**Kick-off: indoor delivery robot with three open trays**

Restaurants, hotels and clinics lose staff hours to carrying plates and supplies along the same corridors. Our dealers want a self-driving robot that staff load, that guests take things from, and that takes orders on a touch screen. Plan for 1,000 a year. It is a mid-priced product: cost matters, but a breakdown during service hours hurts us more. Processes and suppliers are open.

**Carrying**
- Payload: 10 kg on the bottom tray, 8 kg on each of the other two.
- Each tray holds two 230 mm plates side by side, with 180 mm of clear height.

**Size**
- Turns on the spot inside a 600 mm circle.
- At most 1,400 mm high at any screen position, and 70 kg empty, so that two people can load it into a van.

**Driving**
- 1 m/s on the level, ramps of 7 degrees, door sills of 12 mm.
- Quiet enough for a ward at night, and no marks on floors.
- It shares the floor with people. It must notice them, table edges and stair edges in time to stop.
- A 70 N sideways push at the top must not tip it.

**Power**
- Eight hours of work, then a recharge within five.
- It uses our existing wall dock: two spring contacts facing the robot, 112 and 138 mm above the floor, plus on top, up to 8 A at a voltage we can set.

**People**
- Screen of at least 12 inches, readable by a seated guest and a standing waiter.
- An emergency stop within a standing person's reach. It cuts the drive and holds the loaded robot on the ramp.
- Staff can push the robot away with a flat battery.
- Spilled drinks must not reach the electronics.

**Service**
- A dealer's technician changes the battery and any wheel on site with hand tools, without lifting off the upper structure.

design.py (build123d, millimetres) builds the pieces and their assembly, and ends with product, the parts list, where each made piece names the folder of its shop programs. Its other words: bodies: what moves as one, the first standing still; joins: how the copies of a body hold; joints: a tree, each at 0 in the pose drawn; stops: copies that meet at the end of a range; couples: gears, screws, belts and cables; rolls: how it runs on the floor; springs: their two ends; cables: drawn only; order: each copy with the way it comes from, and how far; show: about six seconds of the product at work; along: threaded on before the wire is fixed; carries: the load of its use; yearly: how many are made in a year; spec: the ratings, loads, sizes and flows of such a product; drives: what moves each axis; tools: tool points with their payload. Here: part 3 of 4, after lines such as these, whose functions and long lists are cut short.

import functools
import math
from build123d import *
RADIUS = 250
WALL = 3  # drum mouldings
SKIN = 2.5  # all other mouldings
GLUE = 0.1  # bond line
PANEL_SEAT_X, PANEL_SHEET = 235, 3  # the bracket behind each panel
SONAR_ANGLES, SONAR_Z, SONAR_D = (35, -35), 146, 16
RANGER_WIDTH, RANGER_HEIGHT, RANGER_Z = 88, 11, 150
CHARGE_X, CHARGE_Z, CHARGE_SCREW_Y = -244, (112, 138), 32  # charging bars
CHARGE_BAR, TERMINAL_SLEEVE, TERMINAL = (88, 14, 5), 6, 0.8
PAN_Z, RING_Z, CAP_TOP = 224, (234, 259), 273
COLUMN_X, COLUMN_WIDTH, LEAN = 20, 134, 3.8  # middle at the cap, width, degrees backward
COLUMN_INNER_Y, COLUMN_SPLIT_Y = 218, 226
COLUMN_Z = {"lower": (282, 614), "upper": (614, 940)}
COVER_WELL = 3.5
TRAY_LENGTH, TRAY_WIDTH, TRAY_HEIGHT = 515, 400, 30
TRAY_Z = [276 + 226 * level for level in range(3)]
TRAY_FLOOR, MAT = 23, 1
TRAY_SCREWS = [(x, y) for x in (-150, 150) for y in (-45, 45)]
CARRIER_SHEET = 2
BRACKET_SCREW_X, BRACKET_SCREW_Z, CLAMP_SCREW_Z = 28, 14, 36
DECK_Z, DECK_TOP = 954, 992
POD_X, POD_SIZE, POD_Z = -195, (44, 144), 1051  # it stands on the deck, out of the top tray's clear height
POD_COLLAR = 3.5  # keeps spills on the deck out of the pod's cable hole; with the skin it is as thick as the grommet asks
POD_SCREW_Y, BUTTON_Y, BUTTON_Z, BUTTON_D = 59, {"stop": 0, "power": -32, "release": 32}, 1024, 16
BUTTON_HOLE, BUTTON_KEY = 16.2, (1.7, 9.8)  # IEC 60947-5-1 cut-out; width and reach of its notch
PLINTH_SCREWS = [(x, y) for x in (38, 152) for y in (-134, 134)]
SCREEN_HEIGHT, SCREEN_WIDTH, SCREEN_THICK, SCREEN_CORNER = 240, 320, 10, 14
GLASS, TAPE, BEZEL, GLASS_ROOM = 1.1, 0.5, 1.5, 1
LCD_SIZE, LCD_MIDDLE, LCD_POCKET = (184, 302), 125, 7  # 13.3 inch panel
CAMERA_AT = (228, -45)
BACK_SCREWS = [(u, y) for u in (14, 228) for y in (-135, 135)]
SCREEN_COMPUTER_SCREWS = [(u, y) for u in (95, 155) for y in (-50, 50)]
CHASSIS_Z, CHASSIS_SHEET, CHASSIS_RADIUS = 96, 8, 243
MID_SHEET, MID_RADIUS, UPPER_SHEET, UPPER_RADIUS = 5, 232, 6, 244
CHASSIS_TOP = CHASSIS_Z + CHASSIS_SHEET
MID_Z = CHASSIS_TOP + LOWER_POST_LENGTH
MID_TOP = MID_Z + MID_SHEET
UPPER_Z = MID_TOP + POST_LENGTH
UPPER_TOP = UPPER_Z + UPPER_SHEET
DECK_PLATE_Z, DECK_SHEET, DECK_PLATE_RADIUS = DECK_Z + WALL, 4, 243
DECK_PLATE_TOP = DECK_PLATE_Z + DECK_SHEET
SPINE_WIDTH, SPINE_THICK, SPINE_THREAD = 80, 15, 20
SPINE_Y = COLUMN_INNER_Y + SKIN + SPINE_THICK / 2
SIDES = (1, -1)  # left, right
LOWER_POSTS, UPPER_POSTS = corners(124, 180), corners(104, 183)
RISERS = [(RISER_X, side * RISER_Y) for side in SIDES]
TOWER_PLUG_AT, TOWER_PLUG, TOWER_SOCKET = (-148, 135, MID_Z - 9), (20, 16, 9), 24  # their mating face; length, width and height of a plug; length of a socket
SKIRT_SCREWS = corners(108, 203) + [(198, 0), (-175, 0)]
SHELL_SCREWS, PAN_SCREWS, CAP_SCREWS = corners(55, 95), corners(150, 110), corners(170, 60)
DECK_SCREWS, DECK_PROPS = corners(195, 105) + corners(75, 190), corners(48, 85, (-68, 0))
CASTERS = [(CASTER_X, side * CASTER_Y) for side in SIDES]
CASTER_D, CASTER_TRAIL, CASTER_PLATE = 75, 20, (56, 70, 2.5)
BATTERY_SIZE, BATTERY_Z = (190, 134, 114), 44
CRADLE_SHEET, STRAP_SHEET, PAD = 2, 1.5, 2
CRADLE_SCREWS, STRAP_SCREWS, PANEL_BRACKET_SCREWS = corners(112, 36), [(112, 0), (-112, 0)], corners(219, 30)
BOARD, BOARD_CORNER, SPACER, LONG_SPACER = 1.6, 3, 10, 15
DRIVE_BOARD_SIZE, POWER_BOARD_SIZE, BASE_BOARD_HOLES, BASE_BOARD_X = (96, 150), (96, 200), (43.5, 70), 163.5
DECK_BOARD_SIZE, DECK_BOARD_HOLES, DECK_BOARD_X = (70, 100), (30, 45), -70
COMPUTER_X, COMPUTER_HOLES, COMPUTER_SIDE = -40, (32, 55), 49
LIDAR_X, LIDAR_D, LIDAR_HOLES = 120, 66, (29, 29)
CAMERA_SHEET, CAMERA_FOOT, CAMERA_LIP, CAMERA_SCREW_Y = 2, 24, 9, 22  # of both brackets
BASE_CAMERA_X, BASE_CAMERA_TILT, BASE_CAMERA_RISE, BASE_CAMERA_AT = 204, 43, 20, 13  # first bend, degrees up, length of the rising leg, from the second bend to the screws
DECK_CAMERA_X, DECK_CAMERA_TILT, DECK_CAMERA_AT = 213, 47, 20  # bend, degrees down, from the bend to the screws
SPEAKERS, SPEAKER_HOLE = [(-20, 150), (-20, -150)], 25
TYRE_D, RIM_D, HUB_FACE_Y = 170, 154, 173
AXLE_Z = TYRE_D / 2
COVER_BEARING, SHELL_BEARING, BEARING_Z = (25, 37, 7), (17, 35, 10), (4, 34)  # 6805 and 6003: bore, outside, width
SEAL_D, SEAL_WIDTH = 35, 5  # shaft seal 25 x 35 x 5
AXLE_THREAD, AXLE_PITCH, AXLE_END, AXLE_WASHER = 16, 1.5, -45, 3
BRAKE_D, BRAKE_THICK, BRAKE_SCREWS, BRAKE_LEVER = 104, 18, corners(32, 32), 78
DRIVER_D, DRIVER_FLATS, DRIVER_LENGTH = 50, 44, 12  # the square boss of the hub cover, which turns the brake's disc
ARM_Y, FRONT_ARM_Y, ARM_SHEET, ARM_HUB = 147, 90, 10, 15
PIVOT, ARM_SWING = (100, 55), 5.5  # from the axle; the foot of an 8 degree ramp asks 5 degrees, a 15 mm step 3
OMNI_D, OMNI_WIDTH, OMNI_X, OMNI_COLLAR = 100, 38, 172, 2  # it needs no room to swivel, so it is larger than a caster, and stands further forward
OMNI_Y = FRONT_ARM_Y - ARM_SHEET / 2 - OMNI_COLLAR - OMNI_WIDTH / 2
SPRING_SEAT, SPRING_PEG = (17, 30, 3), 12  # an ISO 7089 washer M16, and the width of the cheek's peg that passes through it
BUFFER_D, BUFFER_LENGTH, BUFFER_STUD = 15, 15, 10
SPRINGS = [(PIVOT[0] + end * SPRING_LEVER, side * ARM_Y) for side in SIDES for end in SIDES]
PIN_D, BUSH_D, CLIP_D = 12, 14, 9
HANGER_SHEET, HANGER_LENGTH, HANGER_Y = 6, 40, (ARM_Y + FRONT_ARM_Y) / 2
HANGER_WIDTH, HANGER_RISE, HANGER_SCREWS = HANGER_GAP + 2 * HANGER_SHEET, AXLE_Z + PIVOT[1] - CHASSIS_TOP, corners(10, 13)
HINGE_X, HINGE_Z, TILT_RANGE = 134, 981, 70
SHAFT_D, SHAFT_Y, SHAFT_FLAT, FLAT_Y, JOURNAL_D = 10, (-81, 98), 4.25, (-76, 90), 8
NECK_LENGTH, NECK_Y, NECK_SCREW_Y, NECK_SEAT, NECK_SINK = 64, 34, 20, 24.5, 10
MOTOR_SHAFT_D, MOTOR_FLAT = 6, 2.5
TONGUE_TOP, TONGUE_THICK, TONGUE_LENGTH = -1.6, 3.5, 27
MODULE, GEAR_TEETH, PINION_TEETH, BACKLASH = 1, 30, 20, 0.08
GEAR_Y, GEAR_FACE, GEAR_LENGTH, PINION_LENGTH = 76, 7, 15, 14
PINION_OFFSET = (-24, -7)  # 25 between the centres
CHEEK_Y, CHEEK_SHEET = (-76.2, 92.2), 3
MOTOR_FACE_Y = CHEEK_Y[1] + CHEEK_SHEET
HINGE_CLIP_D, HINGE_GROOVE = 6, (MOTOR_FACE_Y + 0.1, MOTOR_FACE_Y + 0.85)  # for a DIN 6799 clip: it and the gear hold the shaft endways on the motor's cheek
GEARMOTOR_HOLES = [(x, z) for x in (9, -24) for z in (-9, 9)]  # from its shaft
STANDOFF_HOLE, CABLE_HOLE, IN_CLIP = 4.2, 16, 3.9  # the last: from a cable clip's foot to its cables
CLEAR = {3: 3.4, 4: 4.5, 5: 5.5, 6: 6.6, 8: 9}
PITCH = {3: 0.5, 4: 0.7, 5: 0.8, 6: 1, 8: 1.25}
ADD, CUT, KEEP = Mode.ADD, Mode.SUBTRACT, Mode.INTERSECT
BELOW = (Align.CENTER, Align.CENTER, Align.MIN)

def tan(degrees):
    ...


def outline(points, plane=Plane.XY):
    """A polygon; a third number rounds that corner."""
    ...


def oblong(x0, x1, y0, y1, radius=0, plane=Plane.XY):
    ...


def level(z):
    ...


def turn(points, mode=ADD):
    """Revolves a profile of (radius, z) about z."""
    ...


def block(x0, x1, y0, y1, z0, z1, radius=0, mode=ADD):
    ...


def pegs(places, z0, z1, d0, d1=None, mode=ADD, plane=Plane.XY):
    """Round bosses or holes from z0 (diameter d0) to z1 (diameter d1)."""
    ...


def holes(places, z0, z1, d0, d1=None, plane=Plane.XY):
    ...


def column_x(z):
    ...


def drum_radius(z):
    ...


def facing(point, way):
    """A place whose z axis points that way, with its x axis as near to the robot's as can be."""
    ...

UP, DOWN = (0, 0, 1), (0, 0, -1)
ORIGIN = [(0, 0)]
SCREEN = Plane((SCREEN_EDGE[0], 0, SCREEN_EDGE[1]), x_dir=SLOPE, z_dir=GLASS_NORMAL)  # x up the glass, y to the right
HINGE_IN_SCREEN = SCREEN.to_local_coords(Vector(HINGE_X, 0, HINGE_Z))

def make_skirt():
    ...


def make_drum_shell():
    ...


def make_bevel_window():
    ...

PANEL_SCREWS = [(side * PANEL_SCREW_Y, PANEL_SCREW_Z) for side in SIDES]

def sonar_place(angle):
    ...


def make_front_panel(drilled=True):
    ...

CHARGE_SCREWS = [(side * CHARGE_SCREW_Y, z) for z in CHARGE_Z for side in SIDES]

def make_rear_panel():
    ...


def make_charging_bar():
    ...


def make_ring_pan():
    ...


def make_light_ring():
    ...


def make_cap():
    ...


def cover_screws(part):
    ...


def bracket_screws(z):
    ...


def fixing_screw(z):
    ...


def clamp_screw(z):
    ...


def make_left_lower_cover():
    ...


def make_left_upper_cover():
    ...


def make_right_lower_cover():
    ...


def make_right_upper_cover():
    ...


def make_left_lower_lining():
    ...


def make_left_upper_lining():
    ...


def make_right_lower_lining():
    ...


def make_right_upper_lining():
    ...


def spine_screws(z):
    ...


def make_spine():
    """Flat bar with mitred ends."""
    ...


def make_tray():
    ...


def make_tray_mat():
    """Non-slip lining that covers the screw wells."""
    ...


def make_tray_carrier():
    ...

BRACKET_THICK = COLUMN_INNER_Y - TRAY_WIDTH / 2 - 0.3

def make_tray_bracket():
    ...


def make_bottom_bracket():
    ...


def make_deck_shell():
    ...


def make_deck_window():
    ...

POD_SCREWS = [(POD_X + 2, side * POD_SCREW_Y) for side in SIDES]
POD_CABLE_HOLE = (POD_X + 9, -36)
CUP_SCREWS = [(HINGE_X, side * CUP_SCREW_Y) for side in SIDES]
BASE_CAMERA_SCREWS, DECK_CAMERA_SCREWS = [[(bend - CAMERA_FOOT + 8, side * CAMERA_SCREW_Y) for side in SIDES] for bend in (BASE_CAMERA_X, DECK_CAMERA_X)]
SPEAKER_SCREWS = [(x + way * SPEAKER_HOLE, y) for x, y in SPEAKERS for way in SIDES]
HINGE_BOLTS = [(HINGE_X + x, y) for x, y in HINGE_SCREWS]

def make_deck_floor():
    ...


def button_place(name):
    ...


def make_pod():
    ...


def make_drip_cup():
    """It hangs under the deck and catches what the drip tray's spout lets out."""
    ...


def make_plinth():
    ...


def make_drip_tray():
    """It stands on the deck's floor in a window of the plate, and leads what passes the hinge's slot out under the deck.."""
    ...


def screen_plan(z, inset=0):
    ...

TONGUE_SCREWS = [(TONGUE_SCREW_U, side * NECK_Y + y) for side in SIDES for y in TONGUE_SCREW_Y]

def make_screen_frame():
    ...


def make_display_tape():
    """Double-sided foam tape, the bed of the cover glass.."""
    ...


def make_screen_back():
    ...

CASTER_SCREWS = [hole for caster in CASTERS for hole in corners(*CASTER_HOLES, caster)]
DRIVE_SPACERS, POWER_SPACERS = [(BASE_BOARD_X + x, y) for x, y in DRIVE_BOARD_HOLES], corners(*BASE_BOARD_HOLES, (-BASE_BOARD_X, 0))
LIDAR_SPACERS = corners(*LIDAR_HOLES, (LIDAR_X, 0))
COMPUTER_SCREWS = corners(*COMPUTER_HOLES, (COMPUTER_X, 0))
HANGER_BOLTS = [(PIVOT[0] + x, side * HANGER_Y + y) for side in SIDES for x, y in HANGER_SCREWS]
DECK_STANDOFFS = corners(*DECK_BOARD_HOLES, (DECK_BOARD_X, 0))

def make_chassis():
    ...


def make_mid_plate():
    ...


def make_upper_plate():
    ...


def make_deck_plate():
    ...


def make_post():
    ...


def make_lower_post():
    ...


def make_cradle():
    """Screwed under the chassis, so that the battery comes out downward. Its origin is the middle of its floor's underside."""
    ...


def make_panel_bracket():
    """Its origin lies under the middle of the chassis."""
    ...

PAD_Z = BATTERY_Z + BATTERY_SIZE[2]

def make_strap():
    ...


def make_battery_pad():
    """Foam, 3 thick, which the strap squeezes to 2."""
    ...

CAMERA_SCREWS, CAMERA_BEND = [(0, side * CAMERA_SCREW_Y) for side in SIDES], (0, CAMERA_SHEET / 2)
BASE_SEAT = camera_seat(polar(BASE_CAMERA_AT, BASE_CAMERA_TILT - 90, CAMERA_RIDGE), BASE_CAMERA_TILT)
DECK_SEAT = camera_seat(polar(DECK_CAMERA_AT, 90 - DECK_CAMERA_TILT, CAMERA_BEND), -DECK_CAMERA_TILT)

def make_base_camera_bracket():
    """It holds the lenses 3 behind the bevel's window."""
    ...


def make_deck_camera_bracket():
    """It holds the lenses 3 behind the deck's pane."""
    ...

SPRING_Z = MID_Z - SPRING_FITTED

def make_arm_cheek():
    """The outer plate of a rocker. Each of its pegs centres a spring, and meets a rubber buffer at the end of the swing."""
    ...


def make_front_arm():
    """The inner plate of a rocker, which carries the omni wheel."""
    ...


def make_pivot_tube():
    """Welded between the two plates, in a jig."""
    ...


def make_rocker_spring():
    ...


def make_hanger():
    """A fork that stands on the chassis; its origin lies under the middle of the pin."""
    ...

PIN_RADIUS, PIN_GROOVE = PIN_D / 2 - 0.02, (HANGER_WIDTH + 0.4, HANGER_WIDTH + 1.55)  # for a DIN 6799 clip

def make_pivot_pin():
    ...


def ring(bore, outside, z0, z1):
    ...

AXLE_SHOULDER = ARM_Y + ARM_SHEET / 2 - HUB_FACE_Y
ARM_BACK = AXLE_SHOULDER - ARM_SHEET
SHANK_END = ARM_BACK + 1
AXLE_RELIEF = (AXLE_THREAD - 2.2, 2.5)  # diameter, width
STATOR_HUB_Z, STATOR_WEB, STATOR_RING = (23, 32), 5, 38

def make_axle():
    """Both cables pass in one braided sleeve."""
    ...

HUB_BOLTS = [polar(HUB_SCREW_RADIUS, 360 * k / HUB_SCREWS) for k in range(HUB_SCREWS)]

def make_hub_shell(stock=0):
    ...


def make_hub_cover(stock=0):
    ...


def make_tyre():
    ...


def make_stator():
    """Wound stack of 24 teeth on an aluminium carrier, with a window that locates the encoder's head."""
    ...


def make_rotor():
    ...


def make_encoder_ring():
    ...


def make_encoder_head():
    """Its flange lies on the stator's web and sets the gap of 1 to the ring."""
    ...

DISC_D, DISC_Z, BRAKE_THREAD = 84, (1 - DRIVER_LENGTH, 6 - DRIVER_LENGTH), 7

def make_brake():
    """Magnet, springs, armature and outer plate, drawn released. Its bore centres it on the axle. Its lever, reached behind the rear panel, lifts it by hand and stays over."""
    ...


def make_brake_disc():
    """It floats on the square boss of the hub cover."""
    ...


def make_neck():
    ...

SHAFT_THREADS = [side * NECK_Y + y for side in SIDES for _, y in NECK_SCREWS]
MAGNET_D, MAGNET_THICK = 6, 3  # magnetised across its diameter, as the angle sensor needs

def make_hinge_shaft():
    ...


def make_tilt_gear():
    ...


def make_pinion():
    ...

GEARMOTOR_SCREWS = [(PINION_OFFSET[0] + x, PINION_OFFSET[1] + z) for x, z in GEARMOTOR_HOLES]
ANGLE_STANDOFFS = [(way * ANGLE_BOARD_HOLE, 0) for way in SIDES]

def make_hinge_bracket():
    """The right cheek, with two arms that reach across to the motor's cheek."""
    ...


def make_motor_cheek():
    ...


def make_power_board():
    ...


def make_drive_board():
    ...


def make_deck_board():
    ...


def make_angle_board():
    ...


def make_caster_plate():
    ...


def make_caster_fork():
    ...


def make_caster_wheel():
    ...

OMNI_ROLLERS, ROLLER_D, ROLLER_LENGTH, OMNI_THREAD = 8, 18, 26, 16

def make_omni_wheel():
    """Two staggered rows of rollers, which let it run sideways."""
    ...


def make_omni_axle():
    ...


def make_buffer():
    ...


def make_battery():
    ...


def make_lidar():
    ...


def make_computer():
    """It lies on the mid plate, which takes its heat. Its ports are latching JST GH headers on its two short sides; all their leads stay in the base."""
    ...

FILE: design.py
def make_screen_computer():
    with BuildPart() as computer:
        block(90, 160, -55, 55, -4.6, -3, 3)
        pegs(SCREEN_COMPUTER_SCREWS, -3, 0, 6)
        block(105, 145, -40, 40, -11, -4.6, 2)
        block(105, 145, -20, 20, -3, 0, 2)  # its heat spreader lies on the frame
        holes(SCREEN_COMPUTER_SCREWS, -5, 0, CLEAR[3])
    return computer.part


def make_display():
    with BuildPart() as display:
        extrude(screen_plan(0, BEZEL + GLASS_ROOM), -GLASS)
        block(LCD_MIDDLE - LCD_SIZE[0] / 2, LCD_MIDDLE + LCD_SIZE[0] / 2, -LCD_SIZE[1] / 2, LCD_SIZE[1] / 2, -4.5, -GLASS, 2)
        holes([CAMERA_AT], -GLASS, 0, 6)
    return display.part


def make_screen_camera():
    with BuildPart() as camera:
        block(CAMERA_AT[0] - 6, CAMERA_AT[0] + 5, CAMERA_AT[1] - 15, CAMERA_AT[1] + 15, -LCD_POCKET, -2.5, 2)
        pegs([CAMERA_AT], -2.5, -0.3, 5.6)
    return camera.part


def make_base_camera():
    with BuildPart() as camera:
        block(-8.5, 8.5, -30, 30, 0, 11, 4)
        pegs([(0, y) for y in (-20, 0, 20)], 11, 12, 8)
        holes(CAMERA_SCREWS, 0, 6, 3)
    return camera.part


def make_deck_camera():
    return make_base_camera()


SCREEN_PLUG_X, SCREEN_PLUG_Z = (50, 84), DECK_PLATE_TOP + CHEEK_SHEET + 5
POD_PLUG_AT, POD_PLUG = (POD_CABLE_HOLE[0], -3, POD_Z - SKIN - 4), (12, 26, 8)


def make_screen_plug():
    """A sealed, mated pair, in the dry behind the drip tray. The slack in the deck's leads lets it be lifted out through the hinge's slot, to plug the screen in or take it off."""
    with BuildPart() as plug:
        extrude(oblong(-6, 6, -5, 5, 4, Plane.YZ.offset(SCREEN_PLUG_X[0])), SCREEN_PLUG_X[1] - SCREEN_PLUG_X[0])
    return plug.part


def make_pod_plug():
    """A mated pair, at which the pod comes off with its three buttons. It sticks under the pod's top, above any spill."""
    with BuildPart() as plug:
        Box(*POD_PLUG)
        fillet(plug.edges().filter_by(Axis.Y), 1)
    return plug.part


def make_panel_key():
    """A 2 mm key in its self-adhesive clip, for the screws of the panels and of the drip cup."""
    with BuildPart() as key:
        block(-4, 4, -8, 8, 0, 5, 1)
        extrude(outline([(-1, -25), (1, -25), (1, 23), (16, 23), (16, 25), (-1, 25)], level(2)), 2)
    return key.part


def make_tower_plug():
    """Its nose is keyed by a cut corner. Its contacts go in on the bench, after its leads have been threaded."""
    length, width, height = TOWER_PLUG
    with BuildPart() as plug:
        block(0, length, -width / 2, width / 2, -height / 2, height / 2, 1)
        extrude(plug_nose(), -7)
        latch = [(9, 0), (9, -1), (15, -1), (15, -2), (-6.5, -2), (-5, -0.2), (-4.1, -0.2), (-4.1, -1), (6, -1), (6, 0)]
        extrude(Pos(0, 0, -height / 2) * outline(latch, Plane.XZ), 2.5, both=True)
    return plug.part


def plug_nose(room=0):
    y, z = TOWER_PLUG[1] / 2 - 1.2 + room, TOWER_PLUG[2] / 2 - 1.2 + room
    return outline([(-y, -z), (y, -z), (y, z - 2), (y - 2, z), (-y, z)], Plane.YZ)


def make_tower_socket():
    """Its foot sticks under the mid plate."""
    _, width, height = TOWER_PLUG
    with BuildPart() as socket:
        block(-TOWER_SOCKET, 0, -width / 2, width / 2, -height / 2, MID_Z - TOWER_PLUG_AT[2], 1)
        extrude(plug_nose(0.05), -7.2, mode=CUT)
        extrude(Pos(0, 0, -height / 2) * outline([(-1.5, 0), (-3.3, -0.8), (-4, -0.8), (-4, 0)], Plane.XZ), 2, both=True)  # the latch's catch
    return socket.part


def make_ranger():
    with BuildPart() as ranger:
        extrude(oblong(GLUE - RANGER_WIDTH / 2, RANGER_WIDTH / 2 - GLUE, GLUE - RANGER_HEIGHT / 2, RANGER_HEIGHT / 2 - GLUE, 3, Plane.YZ.offset(RADIUS - 14)), 14)
        pegs(ORIGIN, -RANGER_HEIGHT, RANGER_HEIGHT, 2 * drum_radius(RANGER_Z) - 1, mode=KEEP)
    return ranger.part


def make_sonar():
    with BuildPart() as sonar:
        turn([(0, -16), (SONAR_D / 2 - 0.05, -16), (SONAR_D / 2 - 0.05, 0), (9.5, 0), (9, 1.5), (6, 1.5), (6, 1), (0, 1)])
    return sonar.part


def make_speaker():
    with BuildPart() as speaker:
        with BuildSketch():
            Circle(21)
            SlotCenterToCenter(2 * SPEAKER_HOLE, 10)
        extrude(amount=2)
        turn([(0, 2), (19, 2), (12, 10), (12, 18), (0, 18)])
        holes([(way * SPEAKER_HOLE, 0) for way in SIDES], 0, 2, CLEAR[3])
    return speaker.part


def make_led_strip():
    return ring(2 * UPPER_RADIUS + 0.1, 2 * UPPER_RADIUS + 2, 0.5, UPPER_SHEET - 0.5)


def panel_button(head):
    with BuildPart() as button:
        turn([(0, -19.5), (BUTTON_D / 2 - 1, -19.5), (BUTTON_D / 2 - 1, -9), (BUTTON_D / 2, -9), (BUTTON_D / 2, 0), *head])
        block(0.1 - BUTTON_KEY[0] / 2, BUTTON_KEY[0] / 2 - 0.1, 0.3 - BUTTON_KEY[1], 0, -2, 0)  # key
    return button.part


def make_stop_button():
    return panel_button([(10.5, 0), (10.5, 4), (6, 4), (6, 8), (14.5, 8), (14.5, 15, 4), (0, 16)])


def make_power_button():
    return panel_button([(10.5, 0), (10, 2), (6.5, 2), (6.5, 1.5), (0, 1.5)])


def make_release_button():
    return make_power_button()


def make_tilt_motor():
    """Worm gearmotor; z runs into it from its mounting face, x as in the robot."""
    with BuildPart() as motor:
        block(-31, 15, -16, 16, 0, 21.5, 3)
        pegs([(0, 12.5)], -62, -31, 24.4, plane=Plane.YZ)
        holes(ORIGIN, 0, 12, MOTOR_SHAFT_D + 0.05)
        holes(GEARMOTOR_HOLES, 0, 7, 3)
    return motor.part


def make_tilt_motor_shaft():
    tip = GEAR_Y + 1 - MOTOR_FACE_Y
    with BuildPart() as shaft:
        pegs(ORIGIN, tip, 11.9, MOTOR_SHAFT_D - 0.02)
        block(MOTOR_FLAT, 4, -3, 3, tip, -4, mode=CUT)
    return shaft.part


def flanged_bush(bore, length):
    with BuildPart() as bush:
        turn([(bore / 2 + 0.015, 1), (bore / 2 + 4, 1), (bore / 2 + 4, 0), (bore / 2 + 1.015, 0), (bore / 2 + 1.015, -length), (bore / 2 + 0.015, -length)])
    return bush.part


def barbed_plug(bore, grip):
    """Soft; squeezed by its hole, with a barb behind the wall."""
    neck = CABLE_HOLE / 2 + 0.15
    with BuildPart() as plug:
        turn([(bore / 2, 1.2), (9.5, 1.2), (9.5, 0), (neck, 0), (neck, -grip), (neck + 0.5, -grip), (neck - 0.7, -grip - 1.5), (bore / 2, -grip - 1.5)])
    return plug.part


def make_grommet():
    return barbed_plug(12.4, UPPER_SHEET + 0.1)


def make_blanking_plug():
    return barbed_plug(0, SKIN + 0.1)


def make_cable_clip():
    """The cables run along x."""
    with BuildPart() as clip:
        block(-6, 6, -6.5, 6.5, 0, 2 * IN_CLIP)
        block(-6, 6, -5, 5, 1.2, 2 * IN_CLIP - 1.2, mode=CUT)
        block(-6, 6, -0.6, 0.6, IN_CLIP, 2 * IN_CLIP, mode=CUT)
    return clip.part


def make_ring_terminal():
    with BuildPart() as terminal:
        pegs(ORIGIN, 0, TERMINAL, 8)
        block(-8, 0, -1.5, 1.5, 0, TERMINAL)
        pegs([(0, 2.2)], -14, -6, 4, plane=Plane.YZ)
        holes(ORIGIN, 0, TERMINAL, 4.3)
    return terminal.part


def make_shaft_seal():
    """Its rubber rim is 0.2 over its seat, and its lip is stretched over the axle."""
    rim, shaft = SEAL_D / 2 + 0.1, COVER_BEARING[0] / 2
    with BuildPart() as seal:
        turn([(shaft + 1, 0), (rim, 0), (rim, SEAL_WIDTH), (rim - 1.5, SEAL_WIDTH), (rim - 1.5, 1.5), (shaft + 2, 1.5), (shaft + 1.5, 4.5), (shaft + 0.5, 4.5), (shaft - 0.2, 3.5)])
    return seal.part


def hexagon_spacer(length):
    with BuildPart() as spacer:
        with BuildSketch():
            RegularPolygon(2.75, 6, major_radius=False)
        extrude(amount=length)
        pegs(ORIGIN, -5, 0, 3)
        holes(ORIGIN, length - 7, length, 3)
    return spacer.part


# ---------------------------------------------------------------- standard parts
def screw(standard, d, length):
    """Its origin is the face that bears on the work; the shank points to -z."""
    heads = {"ISO4762": {4: (7, 4), 5: (8.5, 5), 6: (10, 6)}, "ISO7380": {3: (5.7, 1.65), 4: (7.6, 2.2), 5: (9.5, 2.75), 6: (10.5, 3.3), 8: (14, 4.4)}, "TAPPING": {2.9: (5.5, 2.4), 3.5: (6.6, 2.9)}}
    shank = [(0, -length), (0.4 * d, -length), (d / 2, 0.1 * d - length)]
    with BuildPart() as part:
        if standard == "ISO4026":
            turn([*shank, (d / 2, 0), (0, 0)])
            top = 0
        elif standard == "ISO10642":
            turn([*shank, (d / 2, -0.62 * d), (1.12 * d, 0), (0, 0)])
            top = 0
        else:
            across, top = heads[standard][d]
            crown = [(across / 2, 0.9 * top), (0.45 * across, top)] if standard == "ISO4762" else [(across / 2, 0.2 * top), (0.42 * across, 0.55 * top), (0.24 * across, top)]
            turn([*shank, (d / 2, 0), (across / 2, 0), *crown, (0, top)])
        with BuildSketch(level(top)):
            RegularPolygon(0.3 * d, 6)
        extrude(amount=-0.35 * d, mode=CUT)
    return part.part


def nut(d, flats, height):
    with BuildPart() as part:
        with BuildSketch():
            RegularPolygon(flats / 2, 6, major_radius=False)
            Circle(d / 2, mode=CUT)
        extrude(amount=height)
    return part.part


def ball_bearing(bore, outside, width, split):
    """Its inner and its outer ring."""
    return ring(bore, split, 0, width), ring(split + 0.1, outside, 0, width)


def make_clinch_nut():
    with BuildPart() as clinch_nut:
        turn([(1.5, -0.9), (STANDOFF_HOLE / 2, -0.9), (STANDOFF_HOLE / 2, 0), (3.15, 0), (3.15, 1.5), (1.5, 1.5)])
    return clinch_nut.part


E_CLIPS = {CLIP_D: (18.5, 1.1, 7.6), HINGE_CLIP_D: (12, 0.7, 5.2)}  # DIN 6799, by its groove: outside, thickness, mouth


def make_e_clip(groove):
    outside, thick, mouth = E_CLIPS[groove]
    with BuildPart() as clip:
        add(ring(groove, outside, 0, thick))
        block(0, outside, -mouth / 2, mouth / 2, 0, thick, mode=CUT)
    return clip.part


def make_magnet():
    with BuildPart() as magnet:
        Cylinder(MAGNET_D / 2, MAGNET_THICK, align=BELOW)
    return magnet.part


# ---------------------------------------------------------------- places
def on_top(places, z):
    return [Pos(x, y, z) for x, y in places]


def from_below(places, z):
    return [facing((x, y, z), DOWN) for x, y in places]


def sideways(x, y, z, side):
    return facing((x, y, z), (0, side, 0))


HUBS = [sideways(0, side * HUB_FACE_Y, AXLE_Z, side) for side in SIDES]
BRAKES = [hub * Rot(0, 0, angle) for hub, angle in zip(HUBS, (90, 0))]  # both levers point up and back
PIVOT_Z = AXLE_Z + PIVOT[1]
PINS = [sideways(PIVOT[0], side * (HANGER_Y + HANGER_WIDTH / 2), PIVOT_Z, -side) for side in SIDES]
OMNIS = [sideways(OMNI_X, side * OMNI_Y, OMNI_D / 2, side) for side in SIDES]
TOWER_PLUGS = [Pos(TOWER_PLUG_AT[0], side * TOWER_PLUG_AT[1], TOWER_PLUG_AT[2]) for side in SIDES]
BASE_CAMERA_FOOT, DECK_CAMERA_FOOT = Pos(BASE_CAMERA_X, 0, MID_TOP), Pos(DECK_CAMERA_X, 0, DECK_PLATE_TOP)
BASE_CAMERA_SEAT, DECK_CAMERA_SEAT = Plane(BASE_CAMERA_FOOT * BASE_SEAT.location), Plane(DECK_CAMERA_FOOT * DECK_SEAT.location)
HINGE = Pos(HINGE_X, 0, HINGE_Z)
PINION_AT = (HINGE_X + PINION_OFFSET[0], HINGE_Z + PINION_OFFSET[1])
MESH_ANGLE = math.degrees(math.atan2(PINION_OFFSET[1], PINION_OFFSET[0]))
FLAT_ANGLE = 90  # the shaft's flat looks up while the screen lies at rest


def on_shaft(x, y, z, degrees):
    """z along +y; x turned up from forward by that angle."""
    return sideways(x, y, z, 1) * Rot(0, 0, -degrees)


GEAR_PLACE = on_shaft(HINGE_X, GEAR_Y, HINGE_Z, FLAT_ANGLE)
PINION_ANGLE = MESH_ANGLE - 180 + 180 / PINION_TEETH + (MESH_ANGLE - FLAT_ANGLE) * GEAR_TEETH / PINION_TEETH  # a gap meets a tooth
PINION_ANGLE = FLAT_ANGLE + (PINION_ANGLE - FLAT_ANGLE) % (360 / PINION_TEETH)
PINION_PLACE = on_shaft(PINION_AT[0], GEAR_Y, PINION_AT[1], PINION_ANGLE)
NECKS = [SCREEN.location * Pos(HINGE_IN_SCREEN.X, -side * NECK_Y, HINGE_IN_SCREEN.Z) for side in SIDES]
ANGLE_BOARD_Y = CHEEK_Y[0] - 8 - BOARD
DECK_BOARD_Z = DECK_PLATE_Z + 10

POWER_BOARD_Z, DRIVE_BOARD_Z = CHASSIS_TOP + SPACER, CHASSIS_TOP + LONG_SPACER  # the omni wheels rise under the drive board
LINING_SCREWS = [sideways(x, side * (COLUMN_INNER_Y + COVER_WELL), z, -side) for side in SIDES for part in COLUMN_Z for x, z in cover_screws(part)]


HUB_LANE_Y, SIDE_LANE_Y = 89.5, 76  # of the cables under the mid plate
SPINE_EDGES = [facing((column_x(z) - SPINE_WIDTH / 2 / math.cos(math.radians(LEAN)), side * SPINE_Y, z), (-1, 0, -tan(LEAN))) * Rot(0, 0, 90) for side in SIDES for z in (400, 880)]
CABLE_CLIPS = from_below([(x, side * y) for side in SIDES for x, y in ((25, HUB_LANE_Y), (-70, SIDE_LANE_Y), (70, SIDE_LANE_Y))], MID_Z) + SPINE_EDGES
CABLE_CLIPS += [hub * facing((-26, 0, STATOR_HUB_Z[0]), DOWN) for hub in HUBS]
TERMINALS, TERMINAL_WASHERS = CHARGE_SCREWS[1:3], CHARGE_SCREWS[::3]


def behind_bar(y, z, depth):
    return facing((CHARGE_X + depth, y, z), (1, 0, 0)) * Rot(0, 0, 180 * (y < 0))


def arm_place(y):
    return Pos(0, y + ARM_SHEET / 2, AXLE_Z) * Plane.XZ.location


def bracket_places(z):
    return [Plane((column_x(z + BRACKET_SCREW_Z), side * TRAY_WIDTH / 2, z), x_dir=(-side, 0, 0), z_dir=(0, side, 0)).location for side in SIDES]


def set_screw_place(wheel, length, flat, screw_length):
    return wheel * facing((flat + screw_length, 0, (GEAR_FACE + length) / 2), (1, 0, 0))


if __name__ == "__main__":
    m3x6, m3x8, m4x8, m4x10, m6x10 = [screw("ISO7380", *size) for size in ((3, 6), (3, 8), (4, 8), (4, 10), (6, 10))]
    m8x20, m5x8, m5x35, m4x6, m3x10 = [screw("ISO7380", *size) for size in ((8, 20), (5, 8), (5, 35), (4, 6), (3, 10))]
    m6x20, short_tapping, long_tapping = screw("ISO4762", 6, 20), screw("TAPPING", 2.9, 9.5), screw("TAPPING", 3.5, 16)
    sunk_m3x8, sunk_m3x12, sunk_m4x8 = [screw("ISO10642", *size) for size in ((3, 8), (3, 12), (4, 8))]
    m4x16, m5x16, m6x12 = [screw("ISO7380", *size) for size in ((4, 16), (5, 16), (6, 12))]
    post, lower_post, spacer, long_spacer, pin, clip = make_post(), make_lower_post(), hexagon_spacer(SPACER), hexagon_spacer(LONG_SPACER), make_pivot_pin(), make_e_clip(CLIP_D)
    caster_plate, caster_fork, caster_wheel, grommet = make_caster_plate(), make_caster_fork(), make_caster_wheel(), make_grommet()
    hanger, arm_cheek, front_arm, pivot_tube, brake, brake_disc = make_hanger(), make_arm_cheek(), make_front_arm(), make_pivot_tube(), make_brake(), make_brake_disc()
    omni_wheel, omni_axle, rocker_spring, buffer, tower_plug, tower_socket = make_omni_wheel(), make_omni_axle(), make_rocker_spring(), make_buffer(), make_tower_plug(), make_tower_socket()
    arm_bush, axle_washer, axle_nut = flanged_bush(PIN_D, ARM_SHEET), ring(17, 30, 0, AXLE_WASHER), nut(AXLE_THREAD, 24, 8)
    axle, stator, rotor, hub_shell, hub_cover, tyre = make_axle(), make_stator(), make_rotor(), make_hub_shell(), make_hub_cover(), make_tyre()
    (inner_ring, outer_ring), (cover_inner_ring, cover_outer_ring) = ball_bearing(*SHELL_BEARING, 22.8), ball_bearing(*COVER_BEARING, 28.8)
    seal, spring_seat = make_shaft_seal(), ring(*SPRING_SEAT[:2], 0, SPRING_SEAT[2])
    encoder_ring, encoder_head, sonar, speaker, charging_bar = make_encoder_ring(), make_encoder_head(), make_sonar(), make_speaker(), make_charging_bar()
    spine, tray, mat, carrier, tray_bracket_part, bottom_bracket = make_spine(), make_tray(), make_tray_mat(), make_tray_carrier(), make_tray_bracket(), make_bottom_bracket()
    neck, neck_screw, insert, clinch_nut, plug, cable_clip = make_neck(), screw("ISO10642", 4, 30), ring(3, 4, -6, 0), make_clinch_nut(), make_blanking_plug(), make_cable_clip()
    panel_bracket, terminal, terminal_sleeve, washer = make_panel_bracket(), make_ring_terminal(), ring(4.3, TERMINAL_SLEEVE, 0, WALL), ring(4.3, 9, 0, TERMINAL)
    short_standoff, long_standoff, button_nut = ring(3, 4.2, 0, 8), ring(3, 4.2, 0, 10), nut(BUTTON_D, 19, 3)
    here, screen = Location(), SCREEN.location
    assembly = Compound(children=[
        Pos(0, 0, CHASSIS_Z) * make_chassis(),  # Chassis-1
        *[place * caster_plate for place in on_top(CASTERS, 0)],  # Caster plate
        *[place * caster_fork for place in on_top(CASTERS, 0)],  # Caster fork
        *[sideways(x - CASTER_TRAIL, y, CASTER_D / 2, 1) * caster_wheel for x, y in CASTERS],  # Caster wheel
        *[place * m6x10 for place in from_below(CASTER_SCREWS, CHASSIS_Z - CASTER_PLATE[2])],  # Caster screw
        *[place * lower_post for place in on_top(LOWER_POSTS, CHASSIS_TOP)],  # Lower post
        *[place * post for place in on_top(UPPER_POSTS, MID_TOP)],  # Post
        *[place * m8x20 for place in from_below(LOWER_POSTS, CHASSIS_Z) + from_below(UPPER_POSTS, MID_Z) + on_top(LOWER_POSTS, MID_TOP) + on_top(UPPER_POSTS, UPPER_TOP)],  # Post screw
        Pos(0, 0, BATTERY_Z - CRADLE_SHEET) * make_cradle(),  # Battery cradle-1
        Pos(0, 0, BATTERY_Z) * make_battery(),  # Battery-1
        Pos(0, 0, PAD_Z - 1) * make_battery_pad(),  # Battery pad-1
        Pos(0, 0, CHASSIS_TOP) * make_strap(),  # Battery strap-1
        *[place * m5x8 for place in from_below(CRADLE_SCREWS, CHASSIS_Z - CRADLE_SHEET) + on_top(STRAP_SCREWS, CHASSIS_TOP + STRAP_SHEET)],  # Cradle screw
        *[Pos(0, 0, CHASSIS_Z) * Rot(0, 0, angle) * panel_bracket for angle in (0, 180)],  # Panel bracket
        *[place * m4x10 for place in from_below(PANEL_BRACKET_SCREWS, CHASSIS_Z - PANEL_SHEET)],  # Panel bracket screw
        *[place * spacer for place in on_top(POWER_SPACERS, CHASSIS_TOP) + on_top(LIDAR_SPACERS, MID_TOP)],  # Spacer
        *[place * long_spacer for place in on_top(DRIVE_SPACERS, CHASSIS_TOP)],  # Long spacer
        Pos(BASE_BOARD_X, 0, DRIVE_BOARD_Z) * make_drive_board(),  # Drive board-1
        Pos(-BASE_BOARD_X, 0, POWER_BOARD_Z) * make_power_board(),  # Power board-1
        *[place * m3x6 for place in on_top(DRIVE_SPACERS, DRIVE_BOARD_Z + BOARD) + on_top(POWER_SPACERS, POWER_BOARD_Z + BOARD) + on_top(DECK_STANDOFFS, DECK_BOARD_Z + BOARD)],  # Board screw
        Pos(0, 0, MID_Z) * make_mid_plate(),  # Mid plate-1
        *[place * grommet for place in on_top(RISERS, UPPER_TOP) + on_top([POD_CABLE_HOLE], DECK_TOP + POD_COLLAR)],  # Grommet
        *[place * cable_clip for place in CABLE_CLIPS],  # Cable clip
        *[place * tower_socket for place in TOWER_PLUGS],  # Tower socket
        *[place * tower_plug for place in TOWER_PLUGS],  # Tower plug
        Pos(LIDAR_X, 0, MID_TOP + SPACER) * make_lidar(),  # Lidar-1
        Pos(COMPUTER_X, 0, MID_TOP) * make_computer(),  # Navigation computer-1
        *[place * m3x8 for place in on_top(LIDAR_SPACERS, MID_TOP + SPACER + 3) + on_top(COMPUTER_SCREWS, MID_TOP + 3)],  # Unit screw
        BASE_CAMERA_FOOT * make_base_camera_bracket(),  # Base camera bracket-1
        DECK_CAMERA_FOOT * make_deck_camera_bracket(),  # Deck camera bracket-1
        BASE_CAMERA_SEAT.location * make_base_camera(),  # Base camera-1
        *[seat.location * place * m3x6 for seat in (BASE_CAMERA_SEAT, DECK_CAMERA_SEAT) for place in from_below(CAMERA_SCREWS, -CAMERA_SHEET)],  # Camera screw
        *[place * m4x6 for place in on_top(BASE_CAMERA_SCREWS, MID_TOP + CAMERA_SHEET) + on_top(DECK_CAMERA_SCREWS, DECK_PLATE_TOP + CAMERA_SHEET)],  # Camera bracket screw

        *[Pos(PIVOT[0], side * HANGER_Y, CHASSIS_TOP) * hanger for side in SIDES],  # Hanger
        *[place * m6x12 for place in on_top(HANGER_BOLTS, CHASSIS_TOP + HANGER_SHEET)],  # Hanger screw
        *[arm_place(side * ARM_Y) * arm_cheek for side in SIDES],  # Arm cheek
        *[arm_place(side * FRONT_ARM_Y) * front_arm for side in SIDES],  # Front arm
        *[sideways(PIVOT[0], side * (FRONT_ARM_Y + ARM_SHEET / 2), PIVOT_Z, side) * pivot_tube for side in SIDES],  # Pivot tube
        *[sideways(PIVOT[0], side * (y + way * ARM_SHEET / 2), PIVOT_Z, side * way) * arm_bush for side in SIDES for y, way in ((ARM_Y, 1), (FRONT_ARM_Y, -1))],  # Arm bush
        *[place * pin for place in PINS],  # Pivot pin
        *[place * Pos(0, 0, PIN_GROOVE[0]) * Rot(0, 0, math.copysign(90, -place.position.Y)) * clip for place in PINS],  # Pin clip
        *[place * spring_seat for place in on_top(SPRINGS, SPRING_Z - SPRING_SEAT[2])],  # Spring seat
        *[place * rocker_spring for place in on_top(SPRINGS, SPRING_Z)],  # Rocker spring
        *[place * buffer for place in from_below(SPRINGS, MID_Z)],  # Buffer
        *[place * omni_axle for place in OMNIS],  # Omni axle
        *[place * omni_wheel for place in OMNIS],  # Omni wheel
        *[place * Pos(0, 0, OMNI_WIDTH / 2 + OMNI_COLLAR + ARM_SHEET) * m8x20 for place in OMNIS],  # Omni screw
        *[hub * axle for hub in HUBS],  # Axle
        *[hub * facing((0, 0, ARM_BACK), DOWN) * axle_washer for hub in HUBS],  # Axle washer
        *[hub * facing((0, 0, ARM_BACK - AXLE_WASHER), DOWN) * axle_nut for hub in HUBS],  # Axle nut
        *[place * brake for place in BRAKES],  # Brake
        *[hub * brake_disc for hub in HUBS],  # Brake disc
        *[hub * place * m4x16 for hub in HUBS for place in from_below(BRAKE_SCREWS, ARM_BACK)],  # Brake screw
        *[hub * stator for hub in HUBS],  # Stator
        *[hub * encoder_head for hub in HUBS],  # Encoder head
        *[hub * Pos(0, 0, BEARING_Z[0]) * cover_inner_ring for hub in HUBS],  # Cover bearing inner ring
        *[hub * Pos(0, 0, BEARING_Z[0]) * cover_outer_ring for hub in HUBS],  # Cover bearing outer ring
        *[hub * Pos(0, 0, BEARING_Z[1]) * inner_ring for hub in HUBS],  # Bearing inner ring
        *[hub * Pos(0, 0, BEARING_Z[1]) * outer_ring for hub in HUBS],  # Bearing outer ring
        *[hub * hub_shell for hub in HUBS],  # Hub shell
        *[hub * tyre for hub in HUBS],  # Tyre
        *[hub * rotor for hub in HUBS],  # Rotor
        *[hub * hub_cover for hub in HUBS],  # Hub cover
        *[hub * Pos(0, 0, -DRIVER_LENGTH) * seal for hub in HUBS],  # Shaft seal
        *[hub * encoder_ring for hub in HUBS],  # Encoder ring
        *[hub * place * m3x10 for hub in HUBS for place in from_below(HUB_BOLTS, 0)],  # Hub screw

        here * make_skirt(),  # Skirt-1
        *[place * m4x10 for place in from_below(SKIRT_SCREWS, CHASSIS_Z - WALL)],  # Skirt screw
        here * make_drum_shell(),  # Drum shell-1
        *[place * m4x8 for place in on_top(SHELL_SCREWS, MID_TOP + WALL) + on_top(CAP_SCREWS, UPPER_TOP + SKIN)],  # Shell screw
        here * make_bevel_window(),  # Bevel window-1
        here * make_front_panel(),  # Front panel-1
        here * make_rear_panel(),  # Rear panel-1
        *[facing((end * (PANEL_SEAT_X + SKIN), y, z), (end, 0, 0)) * m3x6 for end in SIDES for y, z in PANEL_SCREWS],  # Panel screw
        *[sonar_place(angle) * sonar for angle in SONAR_ANGLES],  # Sonar
        Pos(0, 0, RANGER_Z) * make_ranger(),  # Range sensor-1
        *[facing((CHARGE_X, 0, z), (-1, 0, 0)) * charging_bar for z in CHARGE_Z],  # Charging bar
        *[behind_bar(y, z, 0) * terminal_sleeve for y, z in CHARGE_SCREWS],  # Terminal sleeve
        *[behind_bar(y, z, WALL) * terminal for y, z in TERMINALS],  # Ring terminal
        *[behind_bar(y, z, WALL) * washer for y, z in TERMINAL_WASHERS],  # Terminal washer
        *[behind_bar(y, z, WALL + TERMINAL) * m4x8 for y, z in CHARGE_SCREWS],  # Terminal screw
        here * make_ring_pan(),  # Ring pan-1
        Pos(0, 0, UPPER_Z) * make_upper_plate(),  # Upper plate-1
        Pos(0, 0, UPPER_Z) * make_led_strip(),  # LED strip-1
        *[place * long_tapping for place in on_top(PAN_SCREWS, UPPER_TOP)],  # Pan screw
        here * make_light_ring(),  # Light ring-1
        here * make_cap(),  # Cap-1
        *[place * plug for place in on_top(UPPER_POSTS, CAP_TOP)],  # Blanking plug

        *[Pos(column_x(UPPER_TOP), side * SPINE_Y, UPPER_TOP) * spine for side in SIDES],  # Spine
        *[place * m6x20 for place in from_below(spine_screws(UPPER_TOP), UPPER_Z) + on_top(spine_screws(DECK_PLATE_Z), DECK_PLATE_TOP)],  # Spine screw
        here * make_left_lower_lining(),  # Left lower lining-1
        here * make_left_upper_lining(),  # Left upper lining-1
        here * make_right_lower_lining(),  # Right lower lining-1
        here * make_right_upper_lining(),  # Right upper lining-1
        *[sideways(clamp_screw(z)[0], side * COLUMN_INNER_Y, clamp_screw(z)[1], -side) * m4x10 for side in SIDES for z in TRAY_Z],  # Lining screw
        here * make_left_lower_cover(),  # Left lower cover-1
        here * make_left_upper_cover(),  # Left upper cover-1
        here * make_right_lower_cover(),  # Right lower cover-1
        here * make_right_upper_cover(),  # Right upper cover-1
        *[place * short_tapping for place in LINING_SCREWS],  # Cover screw
        *[place * bottom_bracket for place in bracket_places(TRAY_Z[0])],  # Bottom bracket
        *[place * tray_bracket_part for z in TRAY_Z[1:] for place in bracket_places(z)],  # Tray bracket
        *[sideways(x, side * (TRAY_WIDTH / 2 + BRACKET_THICK - WALL), z, -side) * m5x16 for x, z in map(fixing_screw, TRAY_Z) for side in SIDES],  # Bracket fixing screw
        *[Pos(0, 0, z) * carrier for z in TRAY_Z],  # Tray carrier
        *[place * clinch_nut for z in TRAY_Z for place in from_below(TRAY_SCREWS, z)],  # Tray nut
        *[sideways(x, side * (TRAY_WIDTH / 2 - CARRIER_SHEET), z, -side) * m5x35 for tray_z in TRAY_Z for side in SIDES for x, z in bracket_screws(tray_z)],  # Bracket screw
        *[Pos(0, 0, z) * tray for z in TRAY_Z],  # Tray
        *[place * m3x6 for z in TRAY_Z for place in on_top(TRAY_SCREWS, z + CARRIER_SHEET + SKIN)],  # Tray screw
        *[Pos(0, 0, z + TRAY_FLOOR) * mat for z in TRAY_Z],  # Tray mat

        here * make_deck_floor(),  # Deck floor-1
        Pos(0, 0, DECK_PLATE_Z) * make_deck_plate(),  # Deck plate-1
        *[place * long_standoff for place in on_top(DECK_STANDOFFS, DECK_PLATE_Z)],  # Deck standoff
        Pos(DECK_BOARD_X, 0, DECK_BOARD_Z) * make_deck_board(),  # Deck board-1
        *[place * speaker for place in on_top(SPEAKERS, DECK_PLATE_TOP)],  # Speaker
        DECK_CAMERA_SEAT.location * make_deck_camera(),  # Deck camera-1
        Pos(0, 0, SCREEN_PLUG_Z) * make_screen_plug(),  # Screen plug-1
        here * make_drip_tray(),  # Drip tray-1
        *[place * m3x6 for place in on_top(SPEAKER_SCREWS, DECK_PLATE_TOP + 2)],  # Deck unit screw
        here * make_pod(),  # Pod-1
        *[place * short_tapping for place in on_top(POD_SCREWS, DECK_TOP + SKIN)],  # Pod screw
        here * make_drip_cup(),  # Drip cup-1
        *[place * m3x10 for place in from_below(CUP_SCREWS, DECK_Z - SKIN)],  # Cup screw
        facing((POD_X, 0, DECK_Z), DOWN) * make_panel_key(),  # Panel key-1
        Pos(POD_PLUG_AT) * make_pod_plug(),  # Pod plug-1
        button_place("stop") * make_stop_button(),  # Stop button-1
        button_place("power") * make_power_button(),  # Power button-1
        button_place("release") * make_release_button(),  # Release button-1
        *[button_place(name) * Pos(0, 0, -SKIN - 3) * button_nut for name in BUTTON_Y],  # Button nut
        here * make_deck_shell(),  # Deck shell-1
        *[place * insert for place in from_below(DECK_SCREWS, DECK_PLATE_TOP)],  # Deck insert
        *[place * sunk_m3x12 for place in from_below(DECK_SCREWS, DECK_Z)],  # Deck screw
        here * make_deck_window(),  # Deck window-1
        here * make_plinth(),  # Hinge cover-1
        *[place * short_tapping for place in on_top(PLINTH_SCREWS, DECK_TOP + SKIN)],  # Hinge cover screw

        HINGE * make_hinge_bracket(),  # Hinge bracket-1
        HINGE * Pos(0, MOTOR_FACE_Y, 0) * Plane.XZ.location * make_motor_cheek(),  # Motor cheek-1
        *[place * m4x8 for place in on_top(HINGE_BOLTS, DECK_PLATE_TOP + CHEEK_SHEET)],  # Hinge screw
        sideways(HINGE_X, CHEEK_Y[0], HINGE_Z, 1) * flanged_bush(SHAFT_D, CHEEK_SHEET),  # Hinge bush-1
        sideways(HINGE_X, CHEEK_Y[1], HINGE_Z, -1) * flanged_bush(JOURNAL_D, CHEEK_SHEET),  # Journal bush-1
        sideways(PINION_AT[0], MOTOR_FACE_Y, PINION_AT[1], 1) * make_tilt_motor(),  # Tilt motor-1
        on_shaft(PINION_AT[0], MOTOR_FACE_Y, PINION_AT[1], PINION_ANGLE) * make_tilt_motor_shaft(),  # Tilt motor shaft-1
        *[sideways(HINGE_X + x, CHEEK_Y[1], HINGE_Z + z, -1) * m3x8 for x, z in GEARMOTOR_SCREWS],  # Motor screw
        PINION_PLACE * make_pinion(),  # Pinion-1
        set_screw_place(PINION_PLACE, PINION_LENGTH, MOTOR_FLAT, 5) * screw("ISO4026", 3, 5),  # Pinion set screw-1
        GEAR_PLACE * make_tilt_gear(),  # Tilt gear-1
        set_screw_place(GEAR_PLACE, GEAR_LENGTH, SHAFT_FLAT, 5) * screw("ISO4026", 4, 5),  # Gear set screw-1
        on_shaft(HINGE_X, 0, HINGE_Z, FLAT_ANGLE) * make_hinge_shaft(),  # Hinge shaft-1
        on_shaft(HINGE_X, HINGE_GROOVE[0], HINGE_Z, -FLAT_ANGLE) * make_e_clip(HINGE_CLIP_D),  # Hinge clip-1
        sideways(HINGE_X, SHAFT_Y[0], HINGE_Z, 1) * make_magnet(),  # Angle magnet-1
        *[sideways(HINGE_X + x, CHEEK_Y[0], HINGE_Z, -1) * short_standoff for x, _ in ANGLE_STANDOFFS],  # Angle standoff
        sideways(HINGE_X, ANGLE_BOARD_Y, HINGE_Z, 1) * make_angle_board(),  # Angle board-1
        *[sideways(HINGE_X + x, ANGLE_BOARD_Y, HINGE_Z, -1) * m3x6 for x, _ in ANGLE_STANDOFFS],  # Angle board screw
        *[place * neck for place in NECKS],  # Neck
        *[Pos(HINGE_X, y, HINGE_Z + NECK_SEAT) * neck_screw for y in SHAFT_THREADS],  # Neck screw
        screen * make_screen_frame(),  # Screen frame-1
        *[screen * place * sunk_m4x8 for place in on_top(TONGUE_SCREWS, TONGUE_TOP)],  # Tongue screw
        screen * Pos(0, 0, -SCREEN_THICK) * make_screen_computer(),  # Interaction computer-1
        *[screen * place * m3x8 for place in from_below(SCREEN_COMPUTER_SCREWS, -SCREEN_THICK - 4.6)],  # Computer screw
        screen * make_screen_back(),  # Screen back-1
        *[screen * place * sunk_m3x8 for place in from_below(BACK_SCREWS, -SCREEN_THICK - SKIN)],  # Back screw
        screen * make_screen_camera(),  # Screen camera-1
        screen * Pos(0, 0, -GLASS - TAPE) * make_display_tape(),  # Display tape-1
        screen * make_display(),  # Display-1
    ])


# ---------------------------------------------------------------- product
def copies(name, count=1, first=1):
    return [f"{name}-{k}" for k in range(first, first + count)]


def nth(n, *names):
    return [f"{name}-{n}" for name in names]


def made(name, material, finish, **more):
    return {name: {"folder": name.lower().replace(" ", "_"), "material": material, "finish": finish, **more}}


def bought(name, what, **more):
    return {name: {"bought": what, **more}}


def unit(name, what, grams, finish="black plastic", material="ABS", **more):
    return bought(name, what, grams=grams, finish=finish, material=material, **more)


def thread(d, start, end, male=False, pitch=None):
    return {"male": male, "d": d, "pitch": pitch or PITCH[d], "from": list(start), "to": list(end)}


STEEL, PRESSED, ALUMINIUM = "mild steel S235", "steel DC01", "aluminium 6061-T6"
GREY, COLUMN_GREY, DARK, SMOKE, BLACK = "#585b5d paint", "#85888d paint", "#3a3536 plastic", "#0c0e0c plastic", "#141416 paint"
CASTER, HUB_MOTOR, ENCODER = "twin-wheel swivel castor 75 mm, 50 kg", "frameless outer-rotor brushless motor 24 V 150 W 6 N m with Hall sensors", "magnetic ring encoder 5 V, 4096 counts"
GEARMOTOR = "worm gear motor 12 V 6 W, 6 rpm, 2.5 N m, self-locking, with a slip clutch of 3.5 N m"
BRAKE = "spring-applied electromagnetic brake 24 V 11 W, 6.5 N m, 104 x 18, with latching hand release"
OMNI, TOWER_CONNECTOR = "double omni wheel 100 mm with ball bearings on a stub axle M8, 50 kg", "keyed latching plug and socket, 14 poles, 3 A"
BUTTON_THREAD = [thread(BUTTON_D, (0, 0, -2), (0, 0, -9), True, 1)]
SCREWS = {  # those of casters, omni wheels, posts, hangers, hubs, brakes, spines and hinge, and the axle nuts, go in with thread locker
    "ISO7380 M3x6": ["Board screw", "Camera screw", "Deck unit screw", "Angle board screw", "Panel screw", "Tray screw"], "ISO7380 M3x8": ["Unit screw", "Motor screw", "Computer screw"], "ISO7380 M3x10": ["Hub screw", "Cup screw"],
    "ISO7380 M4x6": ["Camera bracket screw"], "ISO7380 M4x8": ["Shell screw", "Hinge screw", "Terminal screw"], "ISO7380 M4x10": ["Skirt screw", "Lining screw", "Panel bracket screw"],
    "ISO7380 M5x8": ["Cradle screw"], "ISO7380 M4x16": ["Brake screw"], "ISO7380 M5x16": ["Bracket fixing screw"], "ISO7380 M5x35": ["Bracket screw"], "ISO7380 M6x10": ["Caster screw"], "ISO7380 M8x20": ["Post screw", "Omni screw"],
    "ISO7380 M6x12": ["Hanger screw"], "ISO4762 M6x20": ["Spine screw"], "ISO10642 M4x30": ["Neck screw"], "ISO10642 M3x8": ["Back screw"], "ISO10642 M3x12": ["Deck screw"], "ISO10642 M4x8": ["Tongue screw"],
    "ISO4026 M3x5": ["Pinion set screw"], "ISO4026 M4x5": ["Gear set screw"],
    "TAPPING 2.9x9.5": ["Cover screw", "Hinge cover screw", "Pod screw"], "TAPPING 3.5x16": ["Pan screw"],
    "ISO4035 M16x1.5": ["Axle nut"], "ISO7089 M16": ["Axle washer", "Spring seat"], "ISO7089 M4": ["Terminal washer"], "DIN6799 9": ["Pin clip"], "DIN6799 6": ["Hinge clip"],
    "BEARING 6003": ["Bearing inner ring", "Bearing outer ring"], "BEARING 6805": ["Cover bearing inner ring", "Cover bearing outer ring"],
    "INSERT M3x6": ["Deck insert"], "CLINCH M3": ["Tray nut"], "STANDOFF M3x10": ["Deck standoff"], "STANDOFF M3x8": ["Angle standoff"], "MAGNET 6x3": ["Angle magnet"],
}
COLUMN_PIECES = [f"{hand} {part}" for hand in ("Left", "Right") for part in COLUMN_Z]
PIECES = [
    made("Chassis", STEEL, BLACK), made("Mid plate", STEEL, BLACK), made("Upper plate", "aluminium 5052-H32", "aluminium"), made("Deck plate", "aluminium 5052-H32", "aluminium"),
    *[made(name, "free-cutting steel 11SMnPb30", "zinc steel") for name in ("Post", "Lower post")], made("Battery cradle", PRESSED, "zinc steel"), made("Battery strap", PRESSED, "zinc steel"), made("Battery pad", "foam", "black foam"),
    made("Deck camera bracket", PRESSED, "zinc steel"), made("Panel bracket", STEEL, "zinc steel"), made("Pivot pin", "steel C45", "zinc steel"),
    made("Hanger", STEEL, "zinc steel"), *[made(name, "structural steel S355", "zinc steel") for name in ("Arm cheek", "Front arm")],
    made("Axle", "alloy steel 42CrMo4", "blackened steel", threads=[thread(AXLE_THREAD, (0, 0, AXLE_END), (0, 0, SHANK_END - AXLE_RELIEF[1]), True, AXLE_PITCH)]),
    made("Hub shell", "aluminium A356", BLACK), made("Hub cover", "aluminium A356", BLACK), made("Tyre", "rubber NR", "#2a2a2c rubber"),
    made("Skirt", "ABS", "#4c504d paint"), made("Drum shell", "ABS", GREY), made("Front panel", "PC", SMOKE), made("Rear panel", "PC", SMOKE), made("Bevel window", "PC", SMOKE),
    made("Charging bar", "copper", "nickel"), made("Ring pan", "ABS", "#2c2f2f plastic"), made("Light ring", "acrylic", "#f2f4f3 plastic"), made("Cap", "ABS", "#48494b paint"),
    made("Spine", ALUMINIUM, "aluminium"), *[made(f"{name} cover", "PC-ABS", COLUMN_GREY) for name in COLUMN_PIECES], *[made(f"{name} lining", "PC-ABS", DARK) for name in COLUMN_PIECES],
    made("Tray bracket", "aluminium A380", BLACK), made("Bottom bracket", "aluminium A380", BLACK), made("Tray carrier", PRESSED, BLACK), made("Tray", "PC-ABS", "#6c6f74 paint"), made("Tray mat", "silicone", "#5c5d61 rubber"),
    made("Deck floor", "PC-ABS", "#8e9092 plastic"), made("Deck shell", "PC-ABS", "#aab0b6 paint"), made("Deck window", "PC", SMOKE), made("Pod", "PC-ABS", "#4a4b4d plastic"), made("Drip cup", "PC", "#f2f4f3 plastic"), made("Hinge cover", "PC-ABS", "#8f949a paint"),
    made("Hinge bracket", STEEL, "zinc steel"), made("Motor cheek", STEEL, "zinc steel"), made("Hinge shaft", "stainless steel 303", "stainless steel"), made("Tilt gear", "steel C45", "blackened steel"), made("Pinion", "steel C45", "blackened steel"),
    made("Neck", "aluminium 6063-T6", "aluminium"), made("Screen frame", ALUMINIUM, "aluminium"), made("Display tape", "foam", "black foam"), made("Screen back", "PC-ABS", "#1c1c1e plastic"),
    *[made(f"{name} board", "FR4", "green plastic") for name in ("Power", "Drive", "Deck", "Angle")],
    made("Pivot tube", "structural steel S355", "zinc steel"), made("Rocker spring", "spring steel", "steel"), made("Base camera bracket", PRESSED, "zinc steel"), made("Drip tray", "PC-ABS", "#1c1c1e plastic"),
    *[bought(name, size) for size, names in SCREWS.items() for name in names],
    unit("Caster plate", CASTER, 150, "zinc steel", STEEL), unit("Caster fork", CASTER, 130, "zinc steel", STEEL), unit("Caster wheel", CASTER, 150, "#3a3a3c rubber", "TPU"),
    unit("Omni wheel", OMNI, 300, "#3a3a3c rubber", "TPU"), unit("Omni axle", OMNI, 55, "zinc steel", STEEL, threads=[thread(8, (0, 0, OMNI_WIDTH / 2 + OMNI_COLLAR), (0, 0, OMNI_WIDTH / 2 + OMNI_COLLAR - OMNI_THREAD))]),
    unit("Stator", HUB_MOTOR, 1600, "copper", STEEL), unit("Rotor", HUB_MOTOR, 530, "blackened steel", STEEL),
    unit("Encoder head", ENCODER, 3, "green plastic"), unit("Encoder ring", ENCODER, 5),

    unit("Brake", BRAKE, 750, "zinc steel", STEEL, threads=[thread(4, (x, y, AXLE_SHOULDER), (x, y, AXLE_SHOULDER + BRAKE_THREAD)) for x, y in BRAKE_SCREWS]), unit("Brake disc", BRAKE, 35, material="phenolic laminate"),
    unit("Shaft seal", "radial lip seal 25x35x5", 6, "black rubber", "rubber NBR"), unit("Buffer", "rubber buffer 15x15 with a stud M4x10", 6, "black rubber", "rubber NR", threads=[thread(4, (0, 0, 0), (0, 0, -BUFFER_STUD), True)]),
    unit("Arm bush", "flanged plain bush 12x14x10", 4, "bronze", "sintered bronze"), unit("Hinge bush", "flanged plain bush 10x12x3", 2, "bronze", "sintered bronze"),
    unit("Journal bush", "flanged plain bush 8x10x3", 2, "bronze", "sintered bronze"),
    unit("Grommet", "push-in cable grommet for a 16 mm hole", 1, "black rubber", "TPE"), unit("Blanking plug", "push-in blanking plug for a 16 mm hole", 1, "black rubber", "TPE"),
    unit("Cable clip", "self-adhesive cable clip 10x5", 1, material="PA6"), unit("Ring terminal", "crimp ring terminal M4, 1.5 mm2", 1, "nickel", "copper"), unit("Terminal sleeve", "spacer sleeve 4.3x6x3", 0.35, "brass", "brass C360"),
    *[unit(name, f"hexagon spacer M3x{length}, male and female", grams, "brass", "brass C360", threads=[thread(3, (0, 0, 0), (0, 0, -5), True), thread(3, (0, 0, length), (0, 0, length - 7))])
      for name, length, grams in (("Spacer", SPACER, 2), ("Long spacer", LONG_SPACER, 3))],
    unit("Battery", "lithium-ion battery pack 25.2 V 30 Ah, with protection board, SMBus gauge and thermistor", 5500, "#1d4f91 plastic"),
    unit("Lidar", "360 degree lidar 5 V 2.5 W, 35 m", 190), unit("Navigation computer", "six-core navigation computer with inertial unit and heat sink, 12 V 15 W", 260, "aluminium", ALUMINIUM),
    unit("Interaction computer", "six-core Android computer with Wi-Fi and heat spreader, 12 V 8 W", 90, "green plastic"),
    unit("Display", "13.3 inch touch display 1920x1080 with cover glass, 12 V 6 W", 480, "#17171a plastic", "glass"), unit("Screen camera", "13 MP camera module with microphones, 5 V 1 W", 6),
    *[unit(name, "depth camera 5 V 2 W", 25, threads=[thread(3, (x, y, 0), (x, y, 6)) for x, y in CAMERA_SCREWS]) for name in ("Base camera", "Deck camera")],
    unit("Screen plug", "sealed latching in-line plug and socket, IP67, 8 poles, 3 A", 8), unit("Pod plug", "keyed latching in-line plug and socket, 8 poles, 3 A", 4),
    unit("Panel key", "hexagon key 2 mm in a self-adhesive clip", 3, "blackened steel", STEEL),
    unit("Tower plug", TOWER_CONNECTOR, 4), unit("Tower socket", TOWER_CONNECTOR, 6),
    unit("Range sensor", "linear time-of-flight sensor 5 V 0.5 W", 14), unit("Sonar", "ultrasonic proximity sensor 5 V 0.1 W", 8, "#55585a plastic"),
    unit("Speaker", "loudspeaker 40 mm, 4 ohm 5 W, with gasket", 45), unit("LED strip", "self-adhesive LED strip 12 V 7 W, 5 mm wide", 14, "white plastic", "PET", flexible=True),
